We sell servo amplifiers to builders of small packaging and assembly machines. They want a matched motor from us, made under contract: a flange-mounted AC servo motor with position feedback, driving a belt pulley or pinion directly. Space behind the machine plate is short. The motors run two shifts in rooms up to 40 °C, on bare aluminium plates of 250 x 250 x 6 mm, and get splashed. Power and feedback cables run to plugs in a dry duct. A workshop must be able to replace the feedback parts without drawing the rotor.

It must fit existing machines and our amplifier:
- 80 mm square flange, pilot 70 h7 x 3 mm, four M6 screws on a 90 mm circle, put in from behind
- shaft end 14 h6, its tip 30 mm from the mounting face, key 5 x 5 x 16 mm
- four-pole in-line power plug, 6.35 mm pitch; nine-pin D-sub for feedback

| Item | Target or limit |
|---|---|
| Output | 400 W at 200 V; 1.27 N m continuous at 3000 rpm, 3.82 N m peak, 4500 rpm top |
| Amplifier current | 2.6 A continuous, 8.0 A peak |
| Shaft load | 245 N radial, 25 mm from the face; 68 N along the shaft, either way |
| Bearing life at those loads, 3000 rpm | at least 15,000 h |
| Rotor inertia | at most 0.40 x 10⁻⁴ kg m² |
| Cogging | at most 2% of continuous torque |
| Feedback | 2048 lines and index, 5 V, pole position at power-on over the same wires; once-a-turn error at most 2 counts of 8192 |
| Body | at most 95 mm behind the face, no wider than the flange, label aside; cable outlets at most 20 mm out, on one side |
| Mass with cables | at most 2.3 kg |
| Protection | IP55, except shaft exit and plugs |
| Cables | at least 0.5 m, 60 N pull |
| Volume | 20,000 a year |
| Factory cost | at most €70 |

## Design

## What the loads ask

The radial load hangs 25 mm before the face. With bearing centres 9 and 62.5 mm behind it, the front bearing carries 245 × 87.5/53.5 = 401 N and the rear 245 × 34/53.5 = 156 N.

Peak torque puts 3.82/0.007 = 546 N on the key, or 29 MPa on its 11 x 1.7 mm flank. The shaft is weakest at the 13.5 mm relief in front of its shoulder. Bending there is 245 × 21.5/242 = 22 MPa and torsion 8 MPa. Tripled for the notch, bending is 66 MPa, against about 250 in fatigue for C45.

## Layout within 95 mm

| Choice | Taken | Rejected, and why |
|---|---|---|
| Housing | open frame between flange and rear bracket | one cast pot: a 17 mm bearing of the 60 or 62 series is at least 35 mm across and can't pass the 35 mm stator bore on the shaft, which would have to be pressed into it blind |
| Housing metal | aluminium, about 0.45 kg | cast iron: about 0.75 kg more, so 2.75 kg against 2.3 |
| Stator | twelve segments, wound open | closed ring: its 1.3 mm slot openings don't pass a needle carrying 0.56 mm wire |
| Feedback | glass disc on the shaft, open optics | enclosed encoder about 30 mm long: ends at 96.5 mm before any cover |
| Cables | fixed to the body, plugs at the far end | sealed sockets on the body: two sealed plug pairs a motor, an expense that the dry duct doesn't ask for |

From the mounting face, the front bearing lies at 3 to 15 mm, seated in the flange. The stack follows at 18.5 to 53.5, the rear bearing at 58.5 to 66.5, the disc at 72 and the board at 75. The cover ends at 82.

The body is square with relieved corners. An M6 head of 10 mm clears the 39 mm barrel radius by 1 mm, and a straight key reaches it from behind.

## Torque from 8 amperes

Twelve teeth face eight surface magnet poles across a 0.5 mm gap. Each tooth has 70 turns and four coils in series make a phase, for about 0.55 N m/A warm. At 2.6 A that gives 1.43 N m. At 8 A it would give 4.4 N m, but the iron saturates and I expect about 3.95, which is thin over 3.82. At 4500 rpm the back-EMF is 0.55/√3 × 471 = 150 V warm, below the 200 V supply, but the winding's own drop must still be added.

A phase is 280 turns of about 95 mm in 0.246 mm² copper: 1.9 Ω cold, 2.6 Ω hot. Continuous torque needs about 2.4 A, so the copper loses 3 × 2.4² × 2.6 = 45 W. Epoxy round the coil ends helps carry this to the iron and frame.

Cogging repeats every 15°, since 24 is the least common multiple of 12 and 8. The magnets therefore sit in two rows turned 7.5° apart, which cancels the main part.

Inertia keeps the rotor slim. Core and shaft within the stack give 0.15, the magnets (56 g at 15.2 mm) 0.13, and shaft ends, rings and code wheel about 0.07: 0.35 x 10⁻⁴ kg m² in all. At 4500 rpm a magnet pulls with 12 N. Glass tape holds it if the bond fails, at about 4 of several hundred MPa.

## Holding the stator

The frame is bored 72 mm and shrunk at 150 °C onto a 72.1 mm stator. The hoop stress averages at most 0.1/72 × 70,000 = 97 MPa, against about 170 for 6063-T6. The 3 mm corner walls carry more; their peak must be worked out, and they must be thickened if it passes 170. Hot, the aluminium grows 0.135 mm and the steel 0.076, so about 0.04 mm of grip remains, half that in the widest H6 bore. A 2 mm pin under the label keys the two as well.

Four M4 x 60 tie screws clamp flange, frame and bracket, with 6 mm of thread in the flange. Peak torque asks only 3.82/0.041 = 93 N of friction from all four, and one alone gives about 300.

## Bearings and the code disc

The shaft end is 14 mm. A 15 mm bearing would leave a 0.5 mm shoulder that its chamfer removes, so the front bearing is a 6203 with 17 mm bore. Its outer ring floats on a wave washer of 88 N.

The rear 6001 is clamped, because the washer, down to about 60 N with tolerances, can't hold the shaft against a 68 N pull. With thrust inward it carries 156 N radially and 68 + 88 = 156 N axially. That is equivalent to 0.56 × 156 + 1.65 × 156 = 345 N. At a rating of about 5.1 kN, life is (5100/345)³ = 3230 million turns, or 17,900 h. Tolerances may also take the washer up to 116 N. The axial factor then falls from 1.65 to 1.55, which leaves about 14,000 h, a miss: the washer must be softer, 105 N at most. The front bearing, at about 410 N equivalent and a rating near 9.6 kN, lasts some 70,000 h.

One count at the 19.5 mm track is 2π × 19.5/8192 = 0.015 mm. The disc is therefore centred on its hub under a microscope before the glue cures. It runs 0.8 mm from the detector. At top speed the lines pass at 2048 × 75 = 154 kHz, and the detector manages 400. Extra tracks give the pole position at power-on. The switch and line drivers that put it on the same wires aren't in the model yet, and must go on the board.

## Keeping splashes out

O-rings of 1 mm cord are squeezed to 0.75 mm at all three housing joints. All screws through the joints lie outside them. The power outlet bridges the seam between frame and bracket, so its gasket has a bush that seals inside the lead hole itself. A gland holds the power cable. A crimped hexagonal ferrule, shut in under the encoder outlet, takes the encoder cable's pull and twist. The shaft has only the bearing's own seals.

## Making 20,000 a year

| Piece | Material | Process and what it asks |
|---|---|---|
| Frame | 6063-T6 | extruded, sawn, bored; constant section |
| Flange, bracket, cover | A380 | die-cast, fits turned; 1° draft outside, 2 to 3° on most cores |
| Laminations | M400-50A | progressive die; dimples lock the sheets |
| Tooth insulator | PBT-GF30 V0 | moulded; one shape for both stack ends |
| Connection ring, encoder board | FR4 | etched |
| Shaft | C45 | turned, ground between centres |
| Rotor cores | sintered steel | pressed with magnet ribs, bore reamed |
| Bearing retainer | DC01 | stamped, threads in drawn collars |
| Encoder hub | brass C360 | turned |
| Encoder holder | PBT-GF30 | moulded |
| Cable outlets | PBT-GF30 V0 | moulded |
| Outlet gasket | NBR | compression-moulded |

Bearings, magnets, wire, optics, O-rings, screws, gland and plugs are bought. Paint is masked at the joint faces, so the housing is earthed throughout.

## Assembly and service

1. Stack, insulate and wind the segments. Join them into a ring, weld, solder on the connection ring and cast the resin.
2. Shrink on the frame, then solder the power leads in its open rear end.
3. Clamp the rear bearing in the bracket and press both onto the finished rotor. Guide the rotor in from the rear, between centres that hold the magnets off the teeth.
4. Press on the front bearing from the front; fit flange and tie screws.
5. Fit the earth lug, light source, code wheel and board. Turn the hub to the rotor's pole, tighten it, then fit the cover.

For service, four screws free the cover. The cores have slack to lift it 30 mm and reach the plug. With the hub screw and the three board screws out, board, disc and light source come out rearward as one set, because the emitter under the disc is soldered to the board. Loosening the hub loses its angle, so it must then be phased again with the board live.

## Check against the brief

| Target | Verdict |
|---|---|
| Continuous torque, 40 °C | to be tested on the 6 mm plate; about 2.4 A of 2.6, winding estimated at 114 °C, resin is class B (130 °C) |
| Peak torque at 8 A | to be tested; about 3% margin |
| 4500 rpm on 200 V | to be tested; 150 V warm, about 166 cold |
| Shaft loads | met; 401 N front, 156 N rear, static ratings about 4.7 and 2.3 kN, rear ring held both ways |
| Bearing life | fatigue missed with the stiffest washer, about 14,000 h, until a softer one is in; grease life near 97 °C to be worked out and tested |
| Inertia | to be tested; estimate 0.35 x 10⁻⁴ |
| Cogging | to be tested; estimate below 1% |
| Feedback signals | open: 2048 lines, index and pole tracks, 5 V, but no switch or line drivers yet |
| Feedback error | to be tested; about one count expected |
| Length, width, outlets | met: 82 mm of 95 and 80 mm of 80, each plus a 0.1 mm label, 16.2 mm out of 20 |
| Mass | met: 2.0 kg of 2.3 |
| IP55 | to be tested |
| Cables | length met, over 0.6 m for 0.5; 60 N pull to be tested |
| Mounting, shaft, plugs | met; a pulley can go to 3.5 mm from the face |
| Encoder service | met, with phasing |
| Volume | the processes suit it; cycle times for 240,000 segments a year to be worked out |
| €70 | not costed, and must be before release; open winding, one insulator shape, the extruded frame and fixed cables serve it |

Weak spots that stay open: the peak torque margin, where the stack must grow if the test falls short; no shaft seal, which the brief exempts; no winding temperature sensor, so the amplifier's overload trip must guard it, and the buyer must confirm its setting; NBR seals on a frame near 97 °C, which must become FKM; and an encoder board at 85 to 100 °C, with optics rated 125 °C and a plug and socket rated 105 °C.

I don't accept that hot frame within reach, because it burns a hand at a touch. The encoder cover therefore carries a yellow hot-surface sign, 23 mm wide, on its end, where it shows whichever way the outlets point. The manual must call for a guard wherever hands can reach the motor. Before release the temperatures of winding, seals and encoder plug must be tested with such a guard on, since it may cost some cooling and the plug has only 5 K to spare.

design.py (build123d, millimetres) builds the pieces and their assembly, and ends with product, the parts list, where each made piece names the folder of its shop programs. Its other words: bodies: what moves as one, the first standing still; joins: how the copies of a body hold; joints: a tree, each at 0 in the pose drawn; loose: taken away before the rest moves; flexible: thin and springy; cables: drawn only; order: each copy with the way it comes from, and how far; show: about six seconds of the product at work; stands: false if it is held, hung or bolted down; mounted: what a wall, door or bench holds; in_place: wound, tied or threaded where it sits; yearly: how many are made in a year; spec: the ratings, loads, sizes and flows of such a product; drives: what moves each axis. Part 1 of 2:

FILE: design.py
"""Flat 400 W, 200 V AC servo motor with an incremental encoder and two fixed cables.

Motor pieces are drawn with z along the shaft, toward the encoder, and the cable outlets toward -x.
A name that ends in _at is a station: a distance along the shaft from the mounting face.
"""
import math

from build123d import *


# Section of the body
square = 80
lobe = 25.5  # half the width of a side face
barrel_r = 39  # floor of the corner reliefs
lobe_round, relief_round = 2, 2.5
draft = 1
core_draft = 3
lead_in = 0.5
small_lead_in = 0.3
fit = 0.04  # play of a turned spigot in its bore, on the diameter
screw_out, screw_along = 35.3, 20.8  # every lobe has a hole; tie screws and cover screws take turns
dowel_xy, dowel_d, dowel_length, dowel_proud = (37.4, 13), 2, 10, 2.5
dowel_hole_d, dowel_hole_depth, dowel_seat_depth = 2.2, 3.5, 8.2
clear = {2.5: 2.9, 3: 3.4, 4: 4.5}  # clearance holes
pitch = {2.5: 0.45, 2.6: 0.45, 3: 0.5, 4: 0.7, 10: 1}

# Stations
frame_at, bracket_at, cover_at, rear_at = 11, 63, 68, 82
front_bearing_at, stack_at, rear_bearing_at = 3, 18.5, 58.5
disc_at, board_at = 72, 75
power_at, lead_hole_at, signal_at = 59.5, 57.9, 76.3

# Front flange; the mounting face has a pilot 70 h7 and four holes for M6 on a circle of 90
plate, plate_round = 8, 5
pilot_d, pilot_high = 70, 3
bolt_circle, bolt_hole_d = 90, 7
groove_in, groove_out, groove_round = 17.5, 25, 1
shaft_hole_d, boss_sunk, boss_round = 20, 0.5, 1.2
front_hub_r, front_hub_top, front_floor, front_room_r = 23, 13.2, 2.5, 34.6
rib_wide, rib_top, rib_count = 2.5, 9.5, 8
lobe_core_d, side_core_d, side_core_xy = 5, 3, (37.2, 13.5)
cast_round, root_round = 1, 0.6

# Frame and its joints
frame_length = bracket_at - frame_at
frame_bore = 72  # H6
shrink_fit = 0.1  # the frame goes on at 150 C; with the frame 80 K and the stator 90 K above the room, 0.04 is left
stator_pin_long, stator_pin_sunk = 5, 0.1  # a dowel under the label keys the stator to the frame
land_d, land_long, land_ramp, land_relief = 71.2, 3.5, 1.2, 0.2  # shoulder that the stator stops on
spigot_long, spigot_in = 2.5, 34.2
cord, seal_depth, seal_seat_d = 1, 0.75, 74.8
lead_hole_d, lead_gap = 7, (10, 1.6)
tie_length, tie_seat, tie_head_room = 60, 2, 7.3

# Sealed bearings 6203 and 6001, C3: bore, outside, width, outside of the inner ring, inside of the outer ring
front_bearing = (17, 40, 12, 24.4, 24.9)
rear_bearing = (12, 28, 8, 17.1, 17.6)
seat_play, journal_press = 0.02, 0.01  # H7 and m5
washer_room, washer_in, washer_out, washer_thick, washer_waves, washer_preload = 1, 33, 39.4, 0.4, 4, 0.2

# Rear bracket and bearing retainer
bracket_thick = cover_at - bracket_at
web, rear_hub_r, lip_d = 2.5, 17, 23
retainer_r, retainer_thick, retainer_out, retainer_ear, boss_d = 18, 1.2, 17.5, 3.5, 7
retainer_gap = 0.2  # the bearing stands so far out of its hub, for the retainer to clamp the narrowest that ISO 492 allows
retainer_sink, retainer_sink_d, retainer_boss_d = 0.7, 6.2, 7.8
retainer_collar, collar_room_d, collar_room_deep = 1.1, 5, 1.6
boss_face, post_r = 1, 27
earth_r, earth_angle = 28, 210  # the earth screw stands on the encoder side, where it is reached once the motor is shut
window_angle, window_size = 171, (11, 7)  # the earth core and its lug come through the web here
cover_spigot_long, cover_spigot_in, gland_groove_from, gland_groove_wide = 3.5, 33, 1, 1.4

# Encoder cover
cover_high = rear_at - cover_at
cover_wall, cover_round = 2, 1.2
cover_bore_deep, cover_room_r = 4, 35.4
notch_floor, notch_reach = 9, 4
tie_pocket_d, tie_pocket_deep = 7.3, 11
cover_boss_x, cover_boss_size, cover_boss_from = 34.5, (6, 7), 4.6  # they keep the outlet's tapped holes blind
seat_x, seat_wide = 39.5, 25.5  # milled seat of the encoder outlet

# Stator: 12 segments of 70 laminations, 70 turns of 0.56 wire on each tooth, for 0.55 N m/A
teeth, sheets, sheet_thick = 12, 70, 0.5
stack = sheets * sheet_thick  # the die gauges the strip and counts each stack to this height within 0.25; the retainer stands 0.8 off the winding
stator_r, bore_r = (frame_bore + shrink_fit) / 2, 17.5
tooth_half, shoe_half, shoe_edge, shoe_root, yoke_x = 3, 3.9, 18.2, 19.1, 30.4
tongue_at_r, tongue_r, tongue_play = 34, 0.8, 0.05
seam_relief, seam_angle = 0.4, 1.5  # the weld between two segments lies below the shrink fit
key_notch = (1.25, 2.1)  # deep, wide: for the stator pin
dimples, dimple_d, dimple_high = ((21.5, 0), (29.5, 0)), 1.5, 0.2  # they lock each sheet to the next in the die
peg_x, peg_hole_d, peg_long, peg_play = 33, 2, 2.4, 0.1  # the die's pilot hole takes the insulator's peg
# The last sheets at each end are cut back for the insulator's skirts, and the liner laps these by 1.7: 2 from wire to iron
end_sheets, skirt_thick, skirt_play, skirt_long, end_shoe = 4, 0.8, 0.05, 1.9, (3.2, 17.7, 18.75)
liner_thick, liner_long, liner_flap = 0.25, stack - 0.4, 4.7
bridge_half, bridge_thick, bridge_round, bridge_end = 3.3, 1, 0.7, 34.6
inner_wall, outer_wall = (18.3, 19.3, 4.4, 3), (30.2, 31.4, 7.9, 4.7)  # from, to, half width, height
coil_edges, coil_builds = (19.35, 22.6, 25.1, 27.6, 30.15), (1.5, 2.3, 3, 3.5)
terminal_xy, terminal_d, terminal_long, terminal_deep, terminal_press = (31.5, 5), 1, 5.5, 2, 0.04
terminal_post, wire_d, wrap_turns = (2.8, 3.2), 0.56, 2  # width and height of the post; turns of each coil end round its pin
first_tooth = 210
resin_low, resin_step, resin_out, resin_rim = 3, (21.9, 22.3), (35.4, 33.2), 1.2

# Connection ring; its copper keeps 1.5 from earthed metal
ring_at = stack_at + stack + outer_wall[3]
ring_in, ring_out, ring_thick, ring_notch = 22.8, 33.5, 1.2, (29.5, 7)
coil_hole_d, phase_hole_d, phase_pad_r = 1.3, 1.2, 27.8
phase_teeth = (1, 0, -1)  # where U, V and W begin: fed in this order, the shaft turns anticlockwise as seen from the load
phase_aside = 14  # each lead is soldered so many degrees beside its first tooth, over the valley between two coil ends

# Rotor: 8 poles in two rows
poles, skew = 8, 7.5
core_d, core_bore, core_press = 27.6, 18, 0.035  # H7 on s6
core_rib_wide, core_rib_high = 1.5, 0.7
magnet_thick, magnet_edge, magnet_half_angle, bond, wrap_thick = 3, 2, 18.8, 0.03, 0.2
row = stack / 2

# Shaft: end 14 h6 with a parallel key 5 x 5 x 16 to JIS B 1301
shaft_d, shaft_out, shaft_shoulder = 14, 30, 3.5  # a hub on the shoulder runs 0.5 clear of the pilot
collar_d, rear_neck_d, stub_d, stub_end_at = 21, 16, 8, 70.7
stub_play = 0.01  # ground g5 in the hub's H6
journal_short, relief_wide, relief_deep = 0.2, 1, 0.25
centre_hole_d, stub_thread_deep, stub_drill_deep = 3, 9, 11
stub_centre_d = 6  # the tapped hole opens in a cone of 60 degrees, for the rear centre of grinder and press
key_side, key_long, keyway_deep, key_from_end = 5, 16, 3, 2
keyway_wide = key_side - 0.02  # P9
key_at = -shaft_out + key_from_end + key_long / 2

# Encoder. The disc runs 0.8 under the detector, which reads from 0.3 to 1.5; bearing play, solder, glue and all tolerances leave 0.35 to 0.95.
hub_at = rear_bearing_at + rear_bearing[2]
hub_nose_d, hub_flange_d, hub_flange_thick, hub_neck_d, hub_neck_high = 15, 24, 1.5, 14, 3.7
hub_bore_deep, hub_web, hub_sink_d = 4.7, 2, 9.5
hub_slot = (2.5, 1.5)  # wide, deep: a hollow forked key turns and holds the hub here, through the board, with the screw's key inside it
disc_d, disc_thick, track_r, optics_angle = 44, 1, 19.5, 60
disc_play = 0.1  # room to centre the track on the hub's bore within 0.005, under the microscope, before the glue is cured
holder_in, holder_thick, holder_open, post_d, post_high, cup_wall, cup_high = 22.5, 1.2, 90, 8.4, 3.5, 1.2, 1.8
holder_r, gate_flat = cover_spigot_in - 0.15, 0.6  # a flat on its pilot sinks the gate's stub
spacer_d, spacer_press = 6, 0.04  # the board is screwed down on metal
board_dowel_r, board_dowel_long, board_dowel_hole_d = 28, 12, 2.1  # they place the detector within 0.15 of the track; it bears 0.2
emitter_d, emitter_high, lens_high, lead_side, lead_pitch, lead_r = 4.6, 1.3, 1, 0.45, 2.54, 26
detector_size = (5, 6, 1.2)
board_r, board_flat, board_hole_d, board_thick, board_screw_d, lead_hole = 31.5, 26, 16, 1.2, 3.2, 0.9
socket_r, socket_angle = 19.5, 330
socket_size, plug_size, plug_in, signal_pitch = (6.1, 17.2, 2), (6.7, 14, 1.2), 1.5, 1.5  # Molex Pico-Lock, 9 poles

# Cable outlets
block_size, block_round, block_step = (17, 22, 5.5), 1, 2.2
block_screw = (6, 8.5)
block_pocket, block_pocket_d, block_pocket_deep = (6, 8.5), 3, 3.8
block_seat_x, block_seat_at, block_seat_wide, seat_round = 39.7, 50, 23.5, 3  # milled in frame and bracket, from their fits: level within 0.06
gasket_out, gasket_in, gasket_thick, gasket_room = 14, 5.8, 1.8, 1.35
bush_long, bush_squeeze = 3.5, 0.2
gland_thread, gland_af, gland_high = 10, 13, 11  # M10 x 1
clamp_size, clamp_round, clamp_screw, clamp_sink, clamp_sink_d = (11, 24, 7.5), 1.5, 8, 2, 6
grommet_d, grommet_long, grommet_room, signal_hole_d = 8.4, 2.7, 2.2, 6.4
ferrule_af, ferrule_long, ferrule_bite, ferrule_play = 8.5, 4, 0.25, 0.2  # shut in between cover and outlet, against pull, push and twist
power_d, signal_d, phase_d, strand_d = 6.8, 6, 1.7, 0.8

# Label and shipping wrap
label_size, label_at = (34, 24, 0.1), 33.3
warning_side, warning_thick = 25, 0.1  # hot-surface sign on the end of the encoder cover
film_thick, film_from, film_tip, band_at, band_wide, band_turns = 0.2, -4, 6, -25, 1.9, 3

# Power plug: Universal MATE-N-LOK cap, four poles at 6.35
pole_pitch, cap_long, cap_rear, cap_front, cap_front_long = 6.35, 28, (7.6, 26), (10.6, 27.6), 17
cap_cavity_d, cap_wall_at, cap_pin_d = 4.4, 12, 2.1
marker_d, marker_long = 4.6, 6
cap_height = 14.8
cap_place, cap_heading, cap_lean, cap_pitch = (-38, -74), -37, 26, 5

# Encoder plug: D-sub DE-9 to IEC 60807-3, jack screws M2.6, 25 apart
jack_pitch, shell_size, shell_wall, shell_deep, contact_pitch, contact_rows = 25, (17.7, 9.2), 0.4, 6, 2.77, 2.84
dsub_flange_x, dsub_flange_thick = 1.6, 0.8
hood_high, hood_low, hood_long, hood_nose, hood_half = 8, 6.9, 42, 4, 9.8
wing_long, wing_half, wing_in, wing_out = 22, 18, 7.2, 5.2
hood_screw, hood_seat = (24.6, 7.4), 4.5
hood_ribs, hood_rib_wide, hood_bite = (35.5, 38), 1.2, 0.4  # the hood's screws draw two ribs into the jacket, which takes the pull off the solder cups
hood_place, hood_heading = (-30.5, -109.8), 10

BASE = (Align.CENTER, Align.CENTER, Align.MIN)
TOP = (Align.CENTER, Align.CENTER, Align.MAX)


def polar(r, angle):
    return r * math.cos(math.radians(angle)), r * math.sin(math.radians(angle))


def turned(x, y, angle):
    return polar(math.hypot(x, y), math.degrees(math.atan2(y, x)) + angle)


def slope(angle):
    return math.tan(math.radians(angle))


tie_holes = [turned(screw_out, screw_along, 90 * k) for k in range(4)]
cover_holes = [turned(screw_along, screw_out, 90 * k) for k in range(4)]
bolt_holes = [polar(bolt_circle / 2, 45 + 90 * k) for k in range(4)]
side_cores = [turned(side_core_xy[0], side * side_core_xy[1], 90 * k) for k in range(4) for side in (1, -1)][1:]  # the first place is the dowel's
retainer_holes = [polar(retainer_r, 120 * k) for k in range(3)]
post_holes = [polar(post_r, 120 * k) for k in range(3)]
board_dowels = [(0, side * board_dowel_r) for side in (-1, 1)]
earth_xy = polar(earth_r, earth_angle)
tooth_angles = [first_tooth + 360 / teeth * k for k in range(teeth)]
terminals = [(terminal_xy[0], side * terminal_xy[1]) for side in (-1, 1)]
coil_holes = [[turned(*xy, a) for xy in terminals] for a in tooth_angles]
phase_holes = [polar(phase_pad_r, tooth_angles[k] - phase_aside) for k in phase_teeth]
emitter_holes = [turned(lead_r, side * lead_pitch / 2, optics_angle) for side in (-1, 1)]
block_holes = [(side * block_screw[0], side * block_screw[1]) for side in (-1, 1)]
clamp_holes = [(0, side * clamp_screw) for side in (-1, 1)]
side_thread_deep, side_drill_deep = 3.4, 4.1  # blind, M2.5
clamp_thread_deep, clamp_drill_deep = 5.3, 6.1  # blind, M3
spigot_r = (frame_bore - fit) / 2
hub_face, rear_seat_floor = rear_bearing_at + retainer_gap - bracket_at, hub_at - bracket_at


def outlet_side(x):
    """The side face with the outlets: its x runs along the shaft, its z points outward."""
    return Plane(origin=(-x, 0, 0), x_dir=(0, 0, 1), z_dir=(-1, 0, 0))


def body_section():
    """Square with its corners relieved for the mounting bolts, which leaves eight lobes."""
    with BuildSketch() as section:
        Rectangle(square, 2 * lobe)
        Rectangle(2 * lobe, square)
        Circle(barrel_r)
        fillet([v for v in section.vertices() if math.hypot(v.X, v.Y) > square / 2], lobe_round)
        fillet([v for v in section.vertices() if abs(math.hypot(v.X, v.Y) - barrel_r) < 0.01], relief_round)
    return section.sketch


def half_section(points):
    """An outline of (r, z) to revolve; a third number rounds that corner."""
    with BuildSketch(Plane.XZ) as section:
        with BuildLine():
            Polyline(*[p[:2] for p in points], close=True)
        make_face()
        for r, z, radius in (p for p in points if len(p) == 3):
            fillet(section.vertices().sort_by_distance((r, z, 0))[0], radius)
    return section.sketch


def drill_section(d, deep, angle=118):
    """A blind hole with its point, from z = 0 downward."""
    return half_section([(0, 0), (d / 2, 0), (d / 2, -deep), (0, -deep - d / 2 / slope(angle / 2))])


def blind_hole(d, deep, thread=0, thread_deep=0, angle=118):
    with BuildPart() as hole:
        revolve(drill_section(d, deep, angle), Axis.Z)
        if thread:
            Cylinder(thread / 2, thread_deep, align=TOP)
    return hole.part


# ---------------------------------------------------------------- housing


def make_front_flange(drilled=True):
    seat_r, seat_floor = (front_bearing[1] + seat_play) / 2, front_bearing_at - washer_room
    spigot_top = frame_at + spigot_long
    groove_lean, pocket_lean = pilot_high * slope(10), (spigot_top - front_floor) * slope(2 * draft)
    with BuildPart() as flange:
        with BuildSketch(Plane.XY.offset(plate)):
            RectangleRounded(square, square, plate_round)
        extrude(amount=-plate, taper=draft)
        extrude(Pos(0, 0, plate) * body_section(), amount=frame_at - plate, taper=draft)
        # pilot, spigot and bearing hub
        revolve(half_section([
            (0, -pilot_high), (pilot_d / 2 - lead_in, -pilot_high), (pilot_d / 2, lead_in - pilot_high), (pilot_d / 2, plate),
            (spigot_r, plate), (spigot_r, spigot_top - small_lead_in), (spigot_r - small_lead_in, spigot_top),
            (0, spigot_top)]), Axis.Z)
        # groove and sunk boss in the pilot's face
        revolve(half_section([
            (0, -plate), (0, boss_sunk - pilot_high), (groove_in - groove_lean, boss_sunk - pilot_high, boss_round), (groove_in, 0, groove_round),
            (groove_out - groove_lean, 0, groove_round), (groove_out, -pilot_high, groove_round), (pilot_d / 2, -pilot_high), (pilot_d / 2, -plate)]), Axis.Z, mode=Mode.SUBTRACT)
        # room for the coil ends
        revolve(half_section([
            (0, spigot_top), (0, front_hub_top), (front_hub_r, front_hub_top), (front_hub_r + pocket_lean, front_floor, cast_round),
            (front_room_r - pocket_lean, front_floor, cast_round), (front_room_r, spigot_top)]), Axis.Z, mode=Mode.SUBTRACT)
        with BuildSketch(Plane.XY.offset(front_floor)):
            with PolarLocations((front_hub_r + front_room_r) / 2, rib_count):
                Rectangle(front_room_r - front_hub_r + 1, rib_wide)
        extrude(amount=rib_top - front_floor, taper=core_draft)
        fillet([e for e in flange.edges(Select.NEW) if e.center().Z < rib_top - 0.1], root_round)
        # the lobes are cored out
        with BuildSketch(Plane.XY.offset(frame_at)):
            with Locations(*cover_holes):
                Circle(lobe_core_d / 2)
            with Locations(*side_cores):
                Circle(side_core_d / 2)
        extrude(amount=front_floor - frame_at, taper=core_draft, mode=Mode.SUBTRACT)
        # shaft hole and bearing seat
        revolve(half_section([
            (0, -pilot_high), (shaft_hole_d / 2, -pilot_high), (shaft_hole_d / 2, seat_floor), (seat_r, seat_floor),
            (seat_r, front_hub_top - lead_in), (seat_r + lead_in, front_hub_top), (0, front_hub_top)]), Axis.Z, mode=Mode.SUBTRACT)
        if drilled:
            with Locations(*bolt_holes):
                Hole(bolt_hole_d / 2)
            with Locations(*tie_holes):
                Hole(4 / 2)  # M4
            with Locations((*dowel_xy, frame_at)):
                add(blind_hole(dowel_d, dowel_seat_depth), mode=Mode.SUBTRACT)
    return flange.part


def land_outline():
    """(r, z) from the front: a ramp, the land, its shoulder and the relief behind it."""
    bore, land, shoulder = frame_bore / 2, land_d / 2, stack_at - frame_at
    return [(bore, shoulder - land_long - land_ramp), (land, shoulder - land_long), (land, shoulder),
            (bore + land_relief, shoulder), (bore + land_relief, shoulder + lead_in), (bore, shoulder + lead_in + land_ramp)]


def make_frame():
    bore, seat = frame_bore / 2, seal_seat_d / 2
    end = [(seat, 0), (seat, seal_depth), (bore + small_lead_in, seal_depth), (bore, seal_depth + small_lead_in)]
    with BuildPart() as frame:
        extrude(body_section(), amount=frame_length)
        revolve(half_section([(0, 0), *end, *land_outline(), *[(r, frame_length - z) for r, z in reversed(end)], (0, frame_length)]), Axis.Z, mode=Mode.SUBTRACT)
        with Locations(*tie_holes, *cover_holes):
            Hole(clear[4] / 2)
        with Locations(Pos(*dowel_xy, frame_length), Pos(*dowel_xy, 0) * Rot(180, 0, 0)):
            add(blind_hole(dowel_hole_d, dowel_hole_depth), mode=Mode.SUBTRACT)
        with BuildSketch(Plane.ZX.offset(square / 2)):
            with Locations((label_at - frame_at, 0)):
                Circle(dowel_d / 2)
        extrude(amount=-plate, mode=Mode.SUBTRACT)
        # seat of the power outlet, the way for the leads, and one of its screws
        with BuildSketch(outlet_side(block_seat_x)):
            with Locations((block_seat_at - frame_at, 0)):
                RectangleRounded(frame_length, block_seat_wide, seat_round, align=(Align.MIN, Align.CENTER))
        extrude(amount=1, mode=Mode.SUBTRACT)
        with BuildSketch(outlet_side(block_seat_x)):
            with Locations((lead_hole_at - frame_at, 0)):
                Circle(lead_hole_d / 2)
        extrude(amount=-plate, mode=Mode.SUBTRACT)
        with Locations(outlet_side(block_seat_x)):
            with Locations((power_at - frame_at + block_holes[0][0], block_holes[0][1])):
                add(blind_hole(2.5 - pitch[2.5], side_drill_deep, 2.5, side_thread_deep, angle=180), mode=Mode.SUBTRACT)
    return frame.part


def earth_window():
    with BuildSketch() as window:
        with Locations(Rot(0, 0, window_angle) * Pos(earth_r, 0)):
            SlotOverall(*window_size, rotation=90)
    return window.sketch


def make_rear_bracket(drilled=True):
    seat_r, seat_floor = (rear_bearing[1] + seat_play) / 2, rear_seat_floor
    floor, top = bracket_thick - web, bracket_thick + cover_spigot_long
    groove, groove_r = bracket_thick + gland_groove_from, frame_bore / 2 - seal_depth
    with BuildPart() as bracket:
        extrude(body_section(), amount=bracket_thick, taper=draft)
        # spigots for frame and cover
        revolve(half_section([
            (cover_spigot_in, bracket_thick), (cover_spigot_in, 0), (spigot_in - 1, 0), (spigot_in - 1, -spigot_long),
            (spigot_r - small_lead_in, -spigot_long), (spigot_r, small_lead_in - spigot_long),
            (spigot_r, groove), (groove_r, groove), (groove_r, groove + gland_groove_wide), (spigot_r, groove + gland_groove_wide),
            (spigot_r, top - small_lead_in), (spigot_r - small_lead_in, top),
            (cover_spigot_in + small_lead_in, top), (cover_spigot_in, top - small_lead_in)]), Axis.Z)
        # room for the leads round the bearing hub
        lean = (floor - hub_face) * slope(core_draft)
        Cylinder(rear_hub_r + 1, -hub_face, align=TOP)
        revolve(half_section([
            (rear_hub_r, hub_face), (rear_hub_r + lean, floor, cast_round), (spigot_in - lean, floor, cast_round), (spigot_in, hub_face),
            (spigot_in, hub_face - 1), (rear_hub_r, hub_face - 1)]), Axis.Z, mode=Mode.SUBTRACT)
        with BuildSketch(Plane.XY.offset(floor)):
            with Locations(*retainer_holes):
                Circle(retainer_boss_d / 2)
        extrude(amount=hub_face - floor, taper=core_draft)
        with BuildSketch(Plane.XY.offset(hub_face)):
            with Locations(*retainer_holes):
                Circle(collar_room_d / 2)
        extrude(amount=collar_room_deep, taper=core_draft, mode=Mode.SUBTRACT)
        with BuildSketch(Plane.XY.offset(floor)):
            with Locations(*post_holes, *board_dowels, earth_xy):
                Circle(boss_d / 2)
        extrude(amount=boss_face - floor, taper=core_draft)
        fillet([e for e in bracket.edges().filter_by(GeomType.CIRCLE) if abs(e.radius - boss_d / 2) < 0.01 and e.is_closed], root_round)
        revolve(half_section([
            (0, hub_face), (seat_r + lead_in, hub_face), (seat_r, hub_face + lead_in), (seat_r, seat_floor), (lip_d / 2, seat_floor),
            (lip_d / 2, bracket_thick), (0, bracket_thick)]), Axis.Z, mode=Mode.SUBTRACT)
        extrude(Pos(0, 0, floor) * earth_window(), amount=web, taper=core_draft, mode=Mode.SUBTRACT)
        # gap in the spigot for the leads
        with BuildSketch(Plane.XY.offset(lead_gap[1] - spigot_long)):
            with Locations((-spigot_r, 0)):
                Rectangle(plate, lead_gap[0])
        extrude(amount=-lead_gap[1], taper=-2 * core_draft, mode=Mode.SUBTRACT)
        if drilled:
            with Locations(Plane.XY.offset(bracket_thick)):
                with Locations(*tie_holes):
                    CounterBoreHole(clear[4] / 2, tie_head_room / 2, bracket_thick - tie_seat)
                with Locations(*retainer_holes):
                    CounterBoreHole(clear[3] / 2, retainer_sink_d / 2, retainer_sink)
                with Locations(*cover_holes, *post_holes, earth_xy):
                    Hole(3 / 2)  # M3
                with Locations(dowel_xy, *board_dowels):
                    Hole(dowel_d / 2)
            # seat of the power outlet, and its other screw
            with BuildSketch(outlet_side(block_seat_x)):
                Rectangle(2 * top, block_seat_wide)
            extrude(amount=1, mode=Mode.SUBTRACT)
            with Locations(outlet_side(block_seat_x)):
                with Locations((power_at - bracket_at + block_holes[1][0], block_holes[1][1])):
                    add(blind_hole(2.5 - pitch[2.5], side_drill_deep, 2.5, side_thread_deep), mode=Mode.SUBTRACT)
    return bracket.part


def make_encoder_cover(drilled=True):
    bore, roof = frame_bore / 2, cover_high - cover_wall
    with BuildPart() as cover:
        extrude(body_section(), amount=cover_high, taper=draft)
        fillet(cover.faces().sort_by(Axis.Z)[-1].edges(), cover_round)
        # notches for the screw heads, in every second lobe
        with BuildSketch(Plane.XY.offset(notch_floor)):
            with PolarLocations(0, 4):
                with Locations((screw_along - notch_reach, screw_out - notch_reach)):
                    RectangleRounded(lobe, lobe, notch_reach, align=Align.MIN)
        extrude(amount=cover_high - notch_floor, taper=-core_draft, mode=Mode.SUBTRACT)
        revolve(half_section([
            (0, 0), (bore + lead_in, 0), (bore, lead_in), (bore, cover_bore_deep), (cover_room_r, cover_bore_deep),
            (cover_room_r - (roof - cover_bore_deep) * slope(core_draft), roof, cast_round), (0, roof)]), Axis.Z, mode=Mode.SUBTRACT)
        with BuildSketch(Plane.XY.offset(roof)):
            with Locations(*[(-cover_boss_x, y) for _, y in clamp_holes]):
                RectangleRounded(*cover_boss_size, 1.5)
        extrude(amount=cover_boss_from - roof, taper=core_draft)
        # the lobes over the tie screws are cored out
        with BuildSketch():
            with Locations(*tie_holes):
                Circle(tie_pocket_d / 2)
        extrude(amount=tie_pocket_deep, taper=2 * draft, mode=Mode.SUBTRACT)
        if drilled:
            with Locations(*cover_holes):
                Hole(clear[3] / 2)
            with Locations(Pos(*dowel_xy, 0) * Rot(180, 0, 0)):
                add(blind_hole(dowel_hole_d, dowel_hole_depth), mode=Mode.SUBTRACT)
            # seat of the encoder outlet
            with BuildSketch(outlet_side(seat_x)):
                Rectangle(2 * cover_high, seat_wide)
            extrude(amount=1, mode=Mode.SUBTRACT)
            with Locations(outlet_side(seat_x)):
                with Locations((signal_at - cover_at, 0)):
                    CounterBoreHole(signal_hole_d / 2, grommet_d / 2, grommet_room, plate)
                with Locations(*[(signal_at - cover_at + x, y) for x, y in clamp_holes]):
                    add(blind_hole(3 - pitch[3], clamp_drill_deep, 3, clamp_thread_deep, angle=140), mode=Mode.SUBTRACT)
    return cover.part


def retainer_outline():
    with BuildSketch() as outline:
        Circle(retainer_out)
        with Locations(*retainer_holes):
            Circle(retainer_ear)
        fillet([v for v in outline.vertices() if abs(math.hypot(v.X, v.Y) - retainer_out) < 0.01], 2)
    return outline.sketch


def make_bearing_retainer():
    with BuildPart() as retainer:
        extrude(retainer_outline(), amount=retainer_thick)
        Hole(lip_d / 2)
        with Locations(*retainer_holes):
            Cylinder((3 + retainer_thick) / 2, retainer_thick + retainer_collar, align=BASE)  # extruded collar
            Hole(3 / 2)  # M3
    return retainer.part


# ---------------------------------------------------------------- stator


def lamination_outline(back=0, shoe=(shoe_half, shoe_edge, shoe_root)):
    """back: how far the slot's walls are cut back."""
    half, tooth, yoke = 180 / teeth, tooth_half - back, yoke_x + back
    shoe_y, edge, root = shoe
    shoe_x = math.sqrt(bore_r**2 - shoe_y**2)
    flank = [(shoe_x, shoe_y), (edge, shoe_y), (root, tooth), (yoke, tooth), (yoke, yoke * slope(half)), polar(stator_r - seam_relief, half), polar(stator_r, half - seam_angle)]
    with BuildSketch() as outline:
        with BuildLine():
            Polyline(*flank)
            Polyline(*[(x, -y) for x, y in flank])
            ThreePointArc(flank[-1], (stator_r, 0), polar(stator_r, seam_angle - half))
            ThreePointArc((shoe_x, shoe_y), (bore_r, 0), (shoe_x, -shoe_y))
        make_face()
        fillet([v for v in outline.vertices() if abs(v.X - yoke) < 0.01 and abs(v.Y) < tooth + 0.01], liner_thick)
        with Locations(polar(tongue_at_r, -half)):
            Circle(tongue_r)
        with Locations(polar(tongue_at_r, half)):
            Circle(tongue_r + tongue_play, mode=Mode.SUBTRACT)
        with Locations((stator_r, 0)):
            RectangleRounded(2 * key_notch[0], key_notch[1], sheet_thick / 2, mode=Mode.SUBTRACT)
    return outline.sketch


def end_outline():
    return lamination_outline(skirt_thick + skirt_play, end_shoe)


def lamination_of(outline):
    with BuildPart() as lamination:
        extrude(outline, amount=sheet_thick, dir=(0, 0, 1))
        with Locations((peg_x, 0)):
            Hole(peg_hole_d / 2)
        with Locations(*dimples):
            Cylinder(dimple_d / 2, sheet_thick + dimple_high, align=BASE)
            Cylinder(dimple_d / 2, dimple_high, align=BASE, mode=Mode.SUBTRACT)
    return lamination.part


def make_stator_lamination():
    return lamination_of(lamination_outline())


def make_end_lamination():
    return lamination_of(end_outline())


def make_tooth_insulator():
    near, end, t = inner_wall[0], outer_wall[2], skirt_thick
    post_wide, post_top = terminal_post
    shoe_y = shoe_half + shoe_edge - near
    skirt = [(near, shoe_y), (near, shoe_y - t * math.sqrt(2)), (shoe_root - t * slope(22.5), tooth_half - t), (yoke_x + t - liner_thick, tooth_half - t),
             (yoke_x + t, tooth_half - t + liner_thick), (yoke_x + t, end), (yoke_x, end), (yoke_x, tooth_half), (shoe_root, tooth_half)]
    with BuildPart() as insulator:
        with BuildSketch(Plane.YZ.offset(near + 0.5)) as bridge:
            Rectangle(2 * bridge_half, bridge_thick, align=(Align.CENTER, Align.MIN))
            fillet(bridge.vertices().group_by(Axis.Y)[-1], bridge_round)
        extrude(amount=bridge_end - near - 0.5)
        for first, last, half, high in (inner_wall, outer_wall):
            with BuildSketch():
                with Locations(((first + last) / 2, 0)):
                    Rectangle(last - first, 2 * half)
            extrude(amount=high, taper=draft)
        # skirts that line both slots, under the liners
        with BuildSketch():
            Polygon(*skirt, align=None)
            mirror(about=Plane.XZ)
        extrude(amount=skirt_long, dir=(0, 0, -1))
        with BuildSketch():
            with Locations((peg_x, 0)):
                Circle((peg_hole_d - peg_play) / 2)
        extrude(amount=-peg_long, taper=draft)
        with Locations(*dimples):
            Cylinder((dimple_d + 2 * peg_play) / 2, dimple_high, align=BASE, mode=Mode.SUBTRACT)
        # posts for the terminal pins; the wall is open above them, for the wire
        with BuildSketch():
            with Locations(*[(x + 0.2, y) for x, y in terminals]):
                Rectangle(post_wide - 0.4, post_wide)
        extrude(amount=post_top, taper=draft)
        with BuildSketch(Plane.XY.offset(post_top)):
            with Locations(*terminals):
                Rectangle(2 * post_wide, post_wide - 0.4)
        extrude(amount=outer_wall[3] - post_top, taper=-draft, mode=Mode.SUBTRACT)
        with Locations(*[(x, y, post_top) for x, y in terminals]):
            Cylinder((terminal_d - terminal_press) / 2, terminal_deep, align=TOP, mode=Mode.SUBTRACT)
    return insulator.part


def make_terminal_pin():
    """Its point finds the hole in the connection ring."""
    r = terminal_d / 2
    with BuildPart() as pin:
        revolve(half_section([(0, 0), (0.7 * r, 0), (r, 0.3), (r, terminal_long - 0.7), (0.3 * r, terminal_long), (0, terminal_long)]), Axis.Z)
    return pin.part


def make_slot_liner():
    t, end = liner_thick, yoke_x * slope(180 / teeth) - 0.15
    with BuildPart() as liner:
        with BuildSketch():
            with BuildLine():
                Polyline((shoe_edge, liner_flap), (shoe_edge, shoe_half), (shoe_root, tooth_half), (yoke_x - t, tooth_half), (yoke_x, tooth_half + t), (yoke_x, end), (yoke_x - t, end),
                         (yoke_x - t, tooth_half + t), (shoe_root + t * slope(22.5), tooth_half + t), (shoe_edge + t, shoe_half + t * slope(22.5)), (shoe_edge + t, liner_flap), close=True)
            make_face()
        extrude(amount=liner_long / 2, both=True)
    return liner.part


def make_coil():
    """Ordered layers that step out toward the yoke, with each wire end wrapped round its pin; its turns are drawn as one solid."""
    wide, long, post_top = 2 * bridge_half, stack + 2 * bridge_thick, stack / 2 + terminal_post[1]
    with BuildPart() as coil:
        for near, far, build in zip(coil_edges, coil_edges[1:], coil_builds):
            with BuildSketch(Plane.YZ.offset(near)):
                RectangleRounded(wide + 2 * build, long + 2 * build, bridge_round + build)
                RectangleRounded(wide, long, bridge_round, mode=Mode.SUBTRACT)
            extrude(amount=far - near)
        with BuildSketch(Plane.YZ.offset(coil_edges[-1] - wire_d)):
            with Locations(*[(y, post_top + 0.6 * wire_d) for _, y in terminals]):
                Circle(wire_d / 2)
        extrude(amount=terminal_xy[0] - coil_edges[-1])
        with BuildSketch(Plane.XY.offset(post_top)):
            with Locations(*terminals):
                Circle(terminal_d / 2 + wire_d)
                Circle(terminal_d / 2 + 0.02, mode=Mode.SUBTRACT)
        extrude(amount=wrap_turns * wire_d)
    return coil.part


def tooth_end():
    """The room that one insulator, its coil and its terminals take beyond the stack."""
    with BuildPart() as end:
        for near, far, build in zip(coil_edges, coil_edges[1:], coil_builds):
            with BuildSketch(Plane.YZ.offset(near - 0.2)):
                RectangleRounded(2 * (bridge_half + build), 2 * (bridge_thick + build), bridge_round + build)
            extrude(amount=far - near + 0.4)
        for near, far, half, high in (inner_wall, outer_wall, (yoke_x, bridge_end + 0.2, bridge_half, bridge_thick)):
            with Locations(((near + far) / 2, 0)):
                Box(far - near, 2 * half, 2 * high)
        with Locations(*terminals):
            Box(terminal_post[0], terminal_post[0], 2 * terminal_post[1])
            Cylinder(terminal_d / 2 + wire_d, 2 * outer_wall[3])
    return end.part


def make_encapsulation():
    """Resin cast round the coil ends; what runs through the slots is left out."""
    high = outer_wall[3]
    with BuildPart() as resin:
        revolve(half_section([(bore_r, 0), (resin_out[0], 0), (resin_out[0], resin_rim), (resin_out[1], high),
                              (resin_step[1], high), (resin_step[0], resin_low), (bore_r, resin_low)]), Axis.Z)
        with PolarLocations(0, teeth, first_tooth):
            add(tooth_end(), mode=Mode.SUBTRACT)
    return resin.part


def make_connection_ring():
    with BuildPart() as ring:
        with BuildSketch():
            Circle(ring_out)
            Circle(ring_in, mode=Mode.SUBTRACT)
            with Locations((-ring_notch[0], 0)):  # the leads come up here
                RectangleRounded(ring_out, ring_notch[1], 1, align=(Align.MAX, Align.CENTER), mode=Mode.SUBTRACT)
        extrude(amount=ring_thick)
        with Locations(*[p for pair in coil_holes for p in pair]):
            Hole(coil_hole_d / 2)
        with Locations(*phase_holes):
            Hole(phase_hole_d / 2)
    return ring.part


# ---------------------------------------------------------------- rotor


def shaft_outline():
    """(r, z) from the output end to the encoder end, with a relief at each ground shoulder."""
    end, front, collar, core = shaft_d / 2, (front_bearing[0] + journal_press) / 2, collar_d / 2, (core_bore + core_press) / 2
    neck, rear, stub = rear_neck_d / 2, (rear_bearing[0] + journal_press) / 2, (stub_d - stub_play) / 2
    collar_at, core_end, journal_end = front_bearing_at + front_bearing[2], stack_at + stack, hub_at - journal_short
    c, w, d = lead_in, relief_wide, relief_deep
    return [
        (end - c, -shaft_out), (end, c - shaft_out), (end, -shaft_shoulder - w), (end - d, -shaft_shoulder - w), (end - d, -shaft_shoulder),
        (front - c, -shaft_shoulder), (front, c - shaft_shoulder), (front, collar_at - w), (front - d, collar_at - w), (front - d, collar_at),
        (collar, collar_at), (collar, stack_at),
        (core - d, stack_at), (core - d, stack_at + w), (core, stack_at + w), (core, core_end), (neck, core_end + 2), (neck, rear_bearing_at),
        (rear - d, rear_bearing_at), (rear - d, rear_bearing_at + w), (rear, rear_bearing_at + w), (rear, journal_end - c), (rear - c, journal_end),
        (stub - d, journal_end), (stub - d, journal_end + w), (stub, journal_end + w), (stub, stub_end_at - c), (stub - c, stub_end_at)]


def make_shaft():
    with BuildPart() as shaft:
        revolve(half_section([(0, centre_hole_d / 2 / slope(30) - shaft_out), (centre_hole_d / 2, -shaft_out), *shaft_outline(),
                              (stub_centre_d / 2, stub_end_at), (0, stub_end_at - stub_centre_d / 2 / slope(30))]), Axis.Z)
        with Locations((0, 0, stub_end_at)):
            add(blind_hole(4 - pitch[4], stub_drill_deep, 4, stub_thread_deep), mode=Mode.SUBTRACT)
        with BuildSketch(Plane.ZX.offset(shaft_d / 2 - keyway_deep)):
            with Locations((key_at, 0)):
                SlotOverall(key_long, keyway_wide)
        extrude(amount=key_side, mode=Mode.SUBTRACT)
    return shaft.part


def make_key():
    with BuildPart() as key:
        with BuildSketch(Plane.ZX):
            SlotOverall(key_long, key_side)
        extrude(amount=key_side)
        chamfer(key.edges().group_by(Axis.Y)[0] + key.edges().group_by(Axis.Y)[-1], small_lead_in)
    return key.part


def core_section():
    with BuildSketch() as section:
        Circle(core_d / 2)
        with PolarLocations(core_d / 2, poles, 180 / poles):
            RectangleRounded(2 * core_rib_high, core_rib_wide, 0.3)
    return section.sketch


def make_rotor_core():
    """One row's iron core; its ribs place the magnets."""
    r, c = core_bore / 2, lead_in
    with BuildPart() as core:
        extrude(core_section(), amount=row)
        revolve(half_section([(0, 0), (r + c, 0), (r, c), (r, row), (0, row)]), Axis.Z, mode=Mode.SUBTRACT)
    return core.part


def make_magnet():
    r, a = core_d / 2 + bond, magnet_half_angle
    with BuildPart() as magnet:
        with BuildSketch():
            with BuildLine():
                ThreePointArc(polar(r, a), (r, 0), polar(r, -a))
                Line(polar(r, -a), polar(r + magnet_edge, -a))
                ThreePointArc(polar(r + magnet_edge, -a), (core_d / 2 + magnet_thick, 0), polar(r + magnet_edge, a))
                Line(polar(r + magnet_edge, a), polar(r, a))
            make_face()
        extrude(amount=row, dir=(0, 0, 1))
    return magnet.part


def make_ring(inside, outside, high):
    with BuildPart() as ring:
        Cylinder(outside / 2, high, align=BASE)
        Hole(inside / 2)
    return ring.part


def make_inner_ring(bore, outside, wide, shoulder, _):
    c = small_lead_in
    with BuildPart() as ring:
        revolve(half_section([(bore / 2 + c, 0), (shoulder / 2, 0), (shoulder / 2, wide), (bore / 2 + c, wide), (bore / 2, wide - c), (bore / 2, c)]), Axis.Z)
        with Locations((0, 0, wide / 2)):  # raceway
            Torus((bore + outside) / 4, (outside - bore) / 8 + seat_play, mode=Mode.SUBTRACT)
    return ring.part


def make_outer_ring(bore, outside, wide, _, inside):
    """With its balls, cage and seals as one solid."""
    c = small_lead_in
    with BuildPart() as ring:
        revolve(half_section([(inside / 2, 0), (outside / 2 - c, 0), (outside / 2, c), (outside / 2, wide - c), (outside / 2 - c, wide), (inside / 2, wide)]), Axis.Z)
        with Locations((0, 0, wide / 2)):
            Torus((bore + outside) / 4, (outside - bore) / 8)
    return ring.part


def make_wave_washer():
    """Free, it is 0.8 higher than its room, at 110 N/mm; only a part of that is drawn into the bearing."""
    rise, steps = washer_room + washer_preload - washer_thick, 12 * washer_waves
    rims = [Edge.make_spline([Vector(*polar(d / 2, 360 * k / steps), rise / 2 * (1 - math.cos(2 * math.pi * washer_waves * k / steps))) for k in range(steps)], periodic=True)
            for d in (washer_in, washer_out)]
    with BuildPart() as washer:
        add(Solid.extrude(Face.make_surface_from_curves(*rims), (0, 0, washer_thick)))
    return washer.part


# ---------------------------------------------------------------- encoder


hub_high, hub_floor = disc_at - hub_at + hub_neck_high, hub_bore_deep + hub_web  # neck and screw head stay under the board's top, clear of the cores


def make_encoder_hub():
    """Its nose bears on the inner ring, and its neck reaches into the board's hole."""
    seat, c = disc_at - hub_at, small_lead_in
    bore, nose, flange, neck = stub_d / 2, hub_nose_d / 2, hub_flange_d / 2, hub_neck_d / 2
    with BuildPart() as hub:
        revolve(half_section([
            (nose - c, 0), (nose, c), (nose, seat - hub_flange_thick), (flange, seat - hub_flange_thick), (flange, seat), (neck, seat), (neck, hub_high - c), (neck - c, hub_high),
            (hub_sink_d / 2, hub_high), (hub_sink_d / 2, hub_floor), (clear[4] / 2, hub_floor), (clear[4] / 2, hub_bore_deep),
            (bore, hub_bore_deep), (bore, lead_in), (bore + lead_in, 0)]), Axis.Z)
        with Locations((0, 0, hub_high)):
            Box(hub_flange_d, *hub_slot, align=TOP, mode=Mode.SUBTRACT)
    return hub.part


def make_encoder_holder():
    """Ring, open toward the outlets, with a cup for the emitter and three posts that carry the board's spacers."""
    cup_r = emitter_d / 2 + 0.05
    with BuildPart() as holder:
        with BuildSketch():
            Circle(holder_r)
            with Locations((holder_r, 0)):
                Rectangle(2 * gate_flat, holder_r, mode=Mode.SUBTRACT)
            Circle(holder_in, mode=Mode.SUBTRACT)
            Polygon((0, 0), polar(square, 180 - holder_open / 2), polar(square, 180 + holder_open / 2), align=None, mode=Mode.SUBTRACT)
            with Locations(Rot(0, 0, optics_angle) * Pos((track_r + lead_r) / 2, 0)):
                SlotCenterToCenter(lead_r - track_r, 2 * (cup_r + cup_wall) + 1)
        extrude(amount=holder_thick)
        chamfer([e for e in holder.faces().sort_by(Axis.Z)[0].edges().filter_by(GeomType.CIRCLE) if e.radius > post_r], lead_in)
        with BuildSketch(Plane.XY.offset(holder_thick)):
            with Locations(*post_holes):
                Circle(post_d / 2)
        extrude(amount=post_high - holder_thick, taper=draft)
        with BuildSketch(Plane.XY.offset(holder_thick)):
            with Locations(Rot(0, 0, optics_angle) * Pos(track_r, 0)):
                Circle(cup_r + cup_wall)
                Circle(cup_r, mode=Mode.SUBTRACT)
                Rectangle(emitter_d, lead_pitch + 1, align=(Align.MIN, Align.CENTER), mode=Mode.SUBTRACT)
        extrude(amount=cup_high)
        with Locations(*post_holes):
            Hole((spacer_d - spacer_press) / 2)
        with Locations(*board_dowels):
            Hole(clear[2.5] / 2)
    return holder.part


def make_board_spacer():
    with BuildPart() as spacer:
        Cylinder(spacer_d / 2, board_at - cover_at, align=BASE)
        chamfer(spacer.edges().filter_by(GeomType.CIRCLE), small_lead_in)
        Hole(board_screw_d / 2)
    return spacer.part


def make_emitter():
    """Infrared emitter with a lens; its leads are formed to reach the board."""
    reach, high = lead_r - track_r, board_at - cover_at - holder_thick + board_thick + 0.8
    with BuildPart() as emitter:
        Cylinder(emitter_d / 2, emitter_high, align=BASE)
        with BuildSketch(Plane.XZ):
            with BuildLine():
                ThreePointArc((emitter_d / 2 - 0.4, emitter_high), (emitter_d / 4, emitter_high + 0.72 * lens_high), (0, emitter_high + lens_high))
                Polyline((0, emitter_high + lens_high), (0, emitter_high), (emitter_d / 2 - 0.4, emitter_high))
            make_face()
        revolve(axis=Axis.Z)
        with Locations(*[(0, side * lead_pitch / 2, small_lead_in) for side in (-1, 1)]):
            Box(reach, lead_side, lead_side, align=(Align.MIN, Align.CENTER, Align.MIN))
            with Locations((reach, 0)):
                Box(lead_side, lead_side, high - small_lead_in, align=BASE)
    return emitter.part


def make_block(long, wide, high):
    with BuildPart() as block:
        Box(long, wide, high, align=BASE)
    return block.part


def make_encoder_board():
    with BuildPart() as board:
        with BuildSketch():
            Circle(board_r)
            with Locations((-board_flat, 0)):
                Rectangle(board_r, 2 * board_r, align=(Align.MAX, Align.CENTER), mode=Mode.SUBTRACT)
        extrude(amount=board_thick)
        Hole(board_hole_d / 2)
        with Locations(*post_holes):
            Hole(board_screw_d / 2)
        with Locations(*board_dowels):
            Hole(board_dowel_hole_d / 2)
        with Locations(*emitter_holes):
            Hole(lead_hole / 2)
    return board.part


def make_board_plug(grip=0.04):
    """The rib on top keys it; its two side latches are drawn as a grip on its flanks."""
    with BuildPart() as plug:
        Box(plug_size[0], plug_size[1] + grip, plug_size[2], align=(Align.MAX, Align.CENTER, Align.CENTER))
        with Locations((0, 0, plug_size[2] / 2)):
            Box(plug_size[0], 2, 0.15, align=(Align.MAX, Align.CENTER, Align.MIN))
    return plug.part


def make_board_socket():
    with BuildPart() as socket:
        Box(*socket_size, align=BASE)
        with Locations((plug_in, 0, socket_size[2] / 2)):
            add(make_board_plug(grip=0), mode=Mode.SUBTRACT)
    return socket.part


# ---------------------------------------------------------------- cable outlets


def make_power_outlet():
    long, wide, high = block_size
    with BuildPart() as block:
        with BuildSketch():
            RectangleRounded(long, wide, block_round)
        extrude(amount=high, taper=draft)
        fillet(block.faces().sort_by(Axis.Z)[-1].edges(), lead_in)
        # steps for the screw heads
        with BuildSketch(Plane.XY.offset(high - block_step)):
            with Locations(*[(x + math.copysign(2.3, x), y + math.copysign(2.3, y)) for x, y in block_holes]):
                RectangleRounded(10, 10, 2.7)
        extrude(amount=block_step, taper=-core_draft, mode=Mode.SUBTRACT)
        Cylinder(gasket_out / 2 + 0.3, gasket_room, align=BASE, mode=Mode.SUBTRACT)
        Hole(gland_thread / 2)  # M10 x 1
        with BuildSketch():
            with Locations(*block_holes):
                Circle(clear[2.5] / 2)
        extrude(amount=high, taper=draft / 2, mode=Mode.SUBTRACT)
        with BuildSketch():
            with Locations(*[(side * block_pocket[0], -side * block_pocket[1]) for side in (-1, 1)]):
                Circle(block_pocket_d / 2)
        extrude(amount=block_pocket_deep, taper=draft, mode=Mode.SUBTRACT)
    return block.part


def make_outlet_gasket():
    """Its bush lines the lead hole and seals in it, inside the seam that runs under the flange."""
    with BuildPart() as gasket:
        Cylinder(gasket_out / 2, gasket_thick, align=BASE)
        with Locations((lead_hole_at - power_at, 0)):
            Cylinder(lead_hole_d / 2 + bush_squeeze, bush_long, align=TOP)
            chamfer(gasket.edges().sort_by(Axis.Z)[0], small_lead_in)
            Hole(gasket_in / 2)
    return gasket.part


def make_cable_gland():
    body, neck, nut, r = 2.8, 1, 4.2, gland_af / 2
    with BuildPart() as gland:
        for z, high in ((0, body), (body + neck, nut)):
            with BuildSketch(Plane.XY.offset(z)):
                RegularPolygon(r, 6, major_radius=False, rotation=30)
            extrude(amount=high)
        revolve(half_section([(0, gasket_room + small_lead_in - block_size[2]), (gland_thread / 2, gasket_room + small_lead_in - block_size[2]), (gland_thread / 2, 0),
                              (r - 0.7, 0), (r - 0.7, body + neck), (r - 0.1, body + neck), (r - 0.1, gland_high, 2.6), (0, gland_high)]), Axis.Z)
        Hole(power_d / 2 + 0.05)
    return gland.part


def make_encoder_outlet():
    long, wide, high = clamp_size
    with BuildPart() as clamp:
        with BuildSketch():
            RectangleRounded(long, wide, clamp_round)
        extrude(amount=high, taper=draft)
        fillet(clamp.faces().sort_by(Axis.Z)[-1].edges(), lead_in)
        with BuildSketch():
            RegularPolygon((ferrule_af + ferrule_play) / 2, 6, major_radius=False, rotation=30)
        extrude(amount=ferrule_long, taper=draft / 2, mode=Mode.SUBTRACT)
        revolve(half_section([
            (0, ferrule_long), (signal_hole_d / 2, ferrule_long), (signal_hole_d / 2 + 3 * slope(draft), high - lead_in), (signal_hole_d / 2 + lead_in, high), (0, high)]), Axis.Z, mode=Mode.SUBTRACT)
        with BuildSketch(Plane.XY.offset(high - clamp_sink)):
            with Locations(*clamp_holes):
                Circle(clamp_sink_d / 2)
        extrude(amount=clamp_sink, taper=-draft, mode=Mode.SUBTRACT)
        with BuildSketch():
            with Locations(*clamp_holes):
                Circle(clear[3] / 2)
        extrude(amount=high, taper=-draft, mode=Mode.SUBTRACT)
    return clamp.part


def make_ferrule():
    """As crimped: a hexagon whose bore bites into the jacket."""
    with BuildPart() as ferrule:
        with BuildSketch():
            RegularPolygon(ferrule_af / 2, 6, major_radius=False, rotation=30)
        extrude(amount=ferrule_long)
        Hole(signal_d / 2 - ferrule_bite)
    return ferrule.part


lug_thick, lug_reach, lug_barrel = 0.8, 10, 3


def make_earth_lug():
    with BuildPart() as lug:
        with BuildSketch():
            Circle(boss_d / 2 - 0.5)
            Rectangle(lug_reach - 2, lug_barrel - 0.6, align=(Align.MIN, Align.CENTER))
            Circle(board_screw_d / 2, mode=Mode.SUBTRACT)
        extrude(amount=lug_thick)
        with BuildSketch(Plane.YZ.offset(lug_reach / 2)):
            with Locations((0, lug_barrel / 2)):
                Circle(lug_barrel / 2)
        extrude(amount=lug_reach / 2)
        with BuildSketch(Plane.YZ.offset(lug_reach)):
            with Locations((0, lug_barrel / 2)):
                Circle(phase_d / 2 + 0.05)
        extrude(amount=-4, mode=Mode.SUBTRACT)
    return lug.part


# ---------------------------------------------------------------- plugs

pole_heights = [(k - 1.5) * pole_pitch for k in range(4)]

def make_power_plug():
    """The wires enter at x = 0; the poles stand in a row along z."""
    thick, high = cap_front
    with BuildPart() as cap:
        with BuildSketch(Plane.YZ):
            RectangleRounded(*cap_rear, 1)
        extrude(amount=-cap_long)
        with BuildSketch(Plane.YZ.offset(-cap_long)):
            RectangleRounded(thick, high, 1)
        extrude(amount=cap_front_long)
        # catches for the mating plug's latches, at both ends of the row
        for side in (-1, 1):
            with BuildSketch(Plane.XZ):
                Polygon(*[(x, side * (high / 2 + z)) for x, z in ((-cap_long, -1), (-cap_long + 1, 0.6), (-21, 1.8), (-12.5, 1.8), (-11, 0.3), (-11, -1))][::-side], align=None)
            extrude(amount=thick / 2 - 1, both=True)
            with Locations((-17, 0, side * (high / 2 + 1.8))):
                Box(9, 2.4, 2, mode=Mode.SUBTRACT)
        # panel latch, stops and ledges on both broad faces
        for side in (-1, 1):
            with BuildSketch():
                Polygon(*[(x, side * (thick / 2 + y)) for x, y in ((-26, -1), (-26, 1.2), (-20.5, 3.2), (-20.5, 1.6), (-18, 1.6), (-18, 2.8), (-11.5, 2.8), (-11.5, -1))][::-side], align=None)
            extrude(amount=3.4, both=True)
            with Locations(*[(-17, side * thick / 2, z) for z in (-9.5, 9.5)]):
                Box(3.4, 4, 7)
            with Locations(*[(-22.5, side * thick / 2, z) for z in (-12.4, 12.4)]):
                Box(11, 3, 1.2)
        with BuildSketch(Plane.YZ):
            with Locations(*[(0, z) for z in pole_heights]):
                Circle(cap_cavity_d / 2)
        extrude(amount=-cap_wall_at, mode=Mode.SUBTRACT)
        with BuildSketch(Plane.YZ):
            with Locations(*[(0, z) for z in pole_heights]):
                Circle(cap_pin_d / 2)
        extrude(amount=-cap_long, mode=Mode.SUBTRACT)
        with BuildSketch(Plane.YZ.offset(-cap_long)):
            RectangleRounded(thick - 2.4, high - 2.4, 1)
            with Locations((thick / 2 - 1.2, pole_heights[0])):
                Rectangle(2, 1.5, mode=Mode.SUBTRACT)  # polarising rib
        extrude(amount=cap_long - cap_wall_at - 3, mode=Mode.SUBTRACT)
    return cap.part


def make_power_pin():
    r, barrel = cap_pin_d / 2, 1.5
    with BuildPart() as pin:
        revolve(half_section([(0, -12), (r / 2, -12), (r, -11), (r, 0), (barrel, 0), (barrel, 7), (phase_d / 2 + 0.05, 7), (phase_d / 2 + 0.05, 2), (0, 2)]), Axis.Z)
    return pin.part


def make_wire_marker(flag=0):
    with BuildPart() as marker:
        with BuildSketch(Plane.YZ):
            Circle(marker_d / 2)
            Circle(phase_d / 2 + 0.05, mode=Mode.SUBTRACT)
        extrude(amount=marker_long)
        if flag:
            with BuildSketch(Plane.XZ):
                Polygon((0, 1.5), (marker_long, 1.5), (marker_long, flag - 4), (marker_long / 3, flag), (0, flag - 3), align=None)
            extrude(amount=0.3, both=True)
    return marker.part


sleeve_long, sleeve_neck = 26, 7


def make_shrink_sleeve():
    r, neck = power_d / 2 + 0.05, 2.3
    with BuildPart() as sleeve:
        revolve(half_section([(neck, 0), (neck + 0.6, 0), (neck + 0.7, sleeve_neck - 1.5), (r + 0.7, sleeve_neck), (r + 0.6, sleeve_long), (r, sleeve_long),
                              (r, sleeve_neck + 0.3), (neck, sleeve_neck - 1.2)]), Axis.Z)
    return sleeve.part


def d_section(wide, high):
    with BuildSketch() as section:
        Trapezoid(wide + high * slope(10) / 2, high, 80)
        fillet(section.vertices(), high / 4)
    return section.sketch


contacts = [((k - 2) * contact_pitch, -contact_rows / 2) for k in range(5)] + [((k - 1.5) * contact_pitch, contact_rows / 2) for k in range(4)]
cup_x = dsub_flange_x + 8


def dsub_flange():
    with BuildSketch() as outline:
        Polygon((-15.4, -4.2), (-9, -6.2), (9, -6.2), (15.4, -4.2), (15.4, 4.2), (9, 6.2), (-9, 6.2), (-15.4, 4.2), align=None)
    return outline.sketch


def make_dsub_insert():
    face = Plane.YZ.offset(dsub_flange_x)
    with BuildPart() as insert:
        extrude(face * dsub_flange(), amount=dsub_flange_thick)
        extrude(face * d_section(*shell_size), amount=-shell_deep)
        extrude(face * d_section(*(v - 2 * shell_wall for v in shell_size)), amount=-shell_deep, mode=Mode.SUBTRACT)
        extrude(face * d_section(*(v - 1 for v in shell_size)), amount=4.5)
        with BuildSketch(Plane.YZ.offset(cup_x)):
            with Locations(*contacts):
                Circle(0.5)
        extrude(amount=dsub_flange_x - shell_deep + 1 - cup_x)
        with BuildSketch(face):
            with GridLocations(jack_pitch, 1, 2, 1):
                Circle(3.05 / 2)
        extrude(amount=dsub_flange_thick, mode=Mode.SUBTRACT)
    return insert.part


def make_hood_half():
    """Parted at z = 0; the cable enters at +x."""
    neck_end, ear_from, ear_half = 32, 34.5, 12.3
    with BuildPart() as hood:
        with BuildSketch():
            side = [(-hood_nose, hood_half), (wing_long, hood_half), (wing_long, hood_half - 0.5), (neck_end, hood_half - 0.5), (ear_from, ear_half), (hood_long, ear_half)]
            Polygon(*[(x, -y) for x, y in side], *side[::-1], align=None)
        extrude(amount=hood_high)
        chamfer(hood.faces().sort_by(Axis.Z)[-1].edges().filter_by(lambda e: e.center().X > wing_long + 1), lead_in)
        with BuildSketch(Plane.XZ):
            Polygon((-hood_nose, hood_low), (6, hood_low), (12, hood_high), (-hood_nose, hood_high), align=None)
        extrude(amount=hood_half, both=True, mode=Mode.SUBTRACT)
        # wings over the jack screws
        with BuildSketch(Plane.YZ) as wing:
            Polygon((hood_half, 0), (wing_half, 0), (wing_half, wing_out), (hood_half, wing_in), align=None)
            fillet(wing.vertices().sort_by_distance((wing_half, wing_out, 0))[0], 1)
            mirror(about=Plane.YZ)
        extrude(amount=wing_long)
        # rooms for the insert, the cores, the cable and the jack screws
        with Locations((-hood_nose, 0)):
            Box(hood_nose + 18, shell_size[0] + 0.3, shell_size[1] + 0.2, align=(Align.MIN, Align.CENTER, Align.CENTER), mode=Mode.SUBTRACT)
            Box(hood_nose + ear_from, 9, shell_size[1] + 0.2, align=(Align.MIN, Align.CENTER, Align.CENTER), mode=Mode.SUBTRACT)
        extrude(Plane.YZ.offset(dsub_flange_x) * dsub_flange(), amount=dsub_flange_thick, mode=Mode.SUBTRACT)
        with BuildSketch(Plane.YZ):
            Circle(signal_d / 2 + 0.05)
        extrude(amount=hood_long, mode=Mode.SUBTRACT)
        with BuildSketch(*[Plane.YZ.offset(x) for x in hood_ribs]):
            Rectangle(2 * signal_d, signal_d, align=(Align.CENTER, Align.MIN))
            Circle(signal_d / 2 - hood_bite, mode=Mode.SUBTRACT)
        extrude(amount=hood_rib_wide)
        with BuildSketch(Plane.YZ):
            with GridLocations(jack_pitch, 1, 2, 1):
                Circle(clear[2.5] / 2)
        extrude(amount=wing_long, mode=Mode.SUBTRACT)
        # pockets for nuts and screw heads; sunk panel and dimples
        for across, floor in ((4.2, hood_high - 0.4), (2.65, hood_seat)):
            with BuildSketch(Plane.XY.offset(floor)):
                with Locations(*[(hood_screw[0], side * hood_screw[1]) for side in (-1, 1)]):
                    RegularPolygon(across, 6, major_radius=False)
            extrude(amount=hood_high, mode=Mode.SUBTRACT)
        with Locations(*[(hood_screw[0], side * hood_screw[1]) for side in (-1, 1)]):
            Hole(clear[2.5] / 2)
        with BuildSketch(Plane.XY.offset(hood_high)):
            with Locations((36.8, 0)):
                Rectangle(6.4, 9.2)
                with GridLocations(1, 16, 1, 2):
                    Circle(2.1)
        extrude(amount=-0.4, mode=Mode.SUBTRACT)
    return hood.part


jack_d, jack_long, post_long, post_af, post_stud, post_thread_deep = 2.6, 25, 4.8, 4.6, 10, 4


def make_jack_post():
    """It travels on the jack screw, and goes into the panel of the mating socket."""
    with BuildPart() as post:
        with BuildSketch():
            RegularPolygon(post_af / 2, 6, major_radius=False)
        extrude(amount=post_long)
        revolve(half_section([*shank(jack_d, post_stud), (0, 0)]), Axis.Z)
        with Locations((0, 0, post_long)):
            Hole(jack_d / 2, post_thread_deep)
    return post.part


# ---------------------------------------------------------------- label and shipping wrap


def make_label():
    with BuildPart() as label:
        with BuildSketch():
            RectangleRounded(*label_size[:2], 1.5)
        extrude(amount=label_size[2])
    return label.part


def make_warning_label():
    with BuildPart() as label:
        with BuildSketch() as sign:
            Polygon(*[polar(warning_side / math.sqrt(3), 90 + 120 * k) for k in range(3)], align=None)
            fillet(sign.vertices(), 1.5)
        extrude(amount=warning_thick)
    return label.part


def wrap_section(over):
    """Lies round shaft and key, so far off them."""
    r, top = shaft_d / 2, shaft_d / 2 - keyway_deep + key_side
    touch = math.degrees(math.atan2(top, key_side / 2) - math.acos(r / math.hypot(top, key_side / 2)))
    right, left = polar(r, touch), polar(r, 180 - touch)
    with BuildSketch() as section:
        with BuildLine():
            ThreePointArc(left, (0, -r), right)
            Polyline(right, (key_side / 2, top), (-key_side / 2, top), left)
        make_face()
        if over:
            offset(amount=over)
    return section.sketch


def make_shaft_film():
    end = -shaft_out - 0.5
    with BuildPart() as film:
        extrude(Pos(0, 0, end) * wrap_section(film_thick), amount=film_from - end, dir=(0, 0, 1))
        with BuildSketch(Plane.XY.offset(end)):
            Circle(shaft_d / 2 + film_thick / 2)
        with BuildSketch(Plane.XY.offset(end - film_tip / 2)):
            with Locations((1.6, 1.4)):
                Circle(5.5)
        with BuildSketch(Plane.XY.offset(end - film_tip)):
            with Locations((3.5, 3)):
                Circle(2)
        loft()
        extrude(Pos(0, 0, -shaft_out) * wrap_section(0), amount=shaft_out, dir=(0, 0, 1), mode=Mode.SUBTRACT)
    return film.part
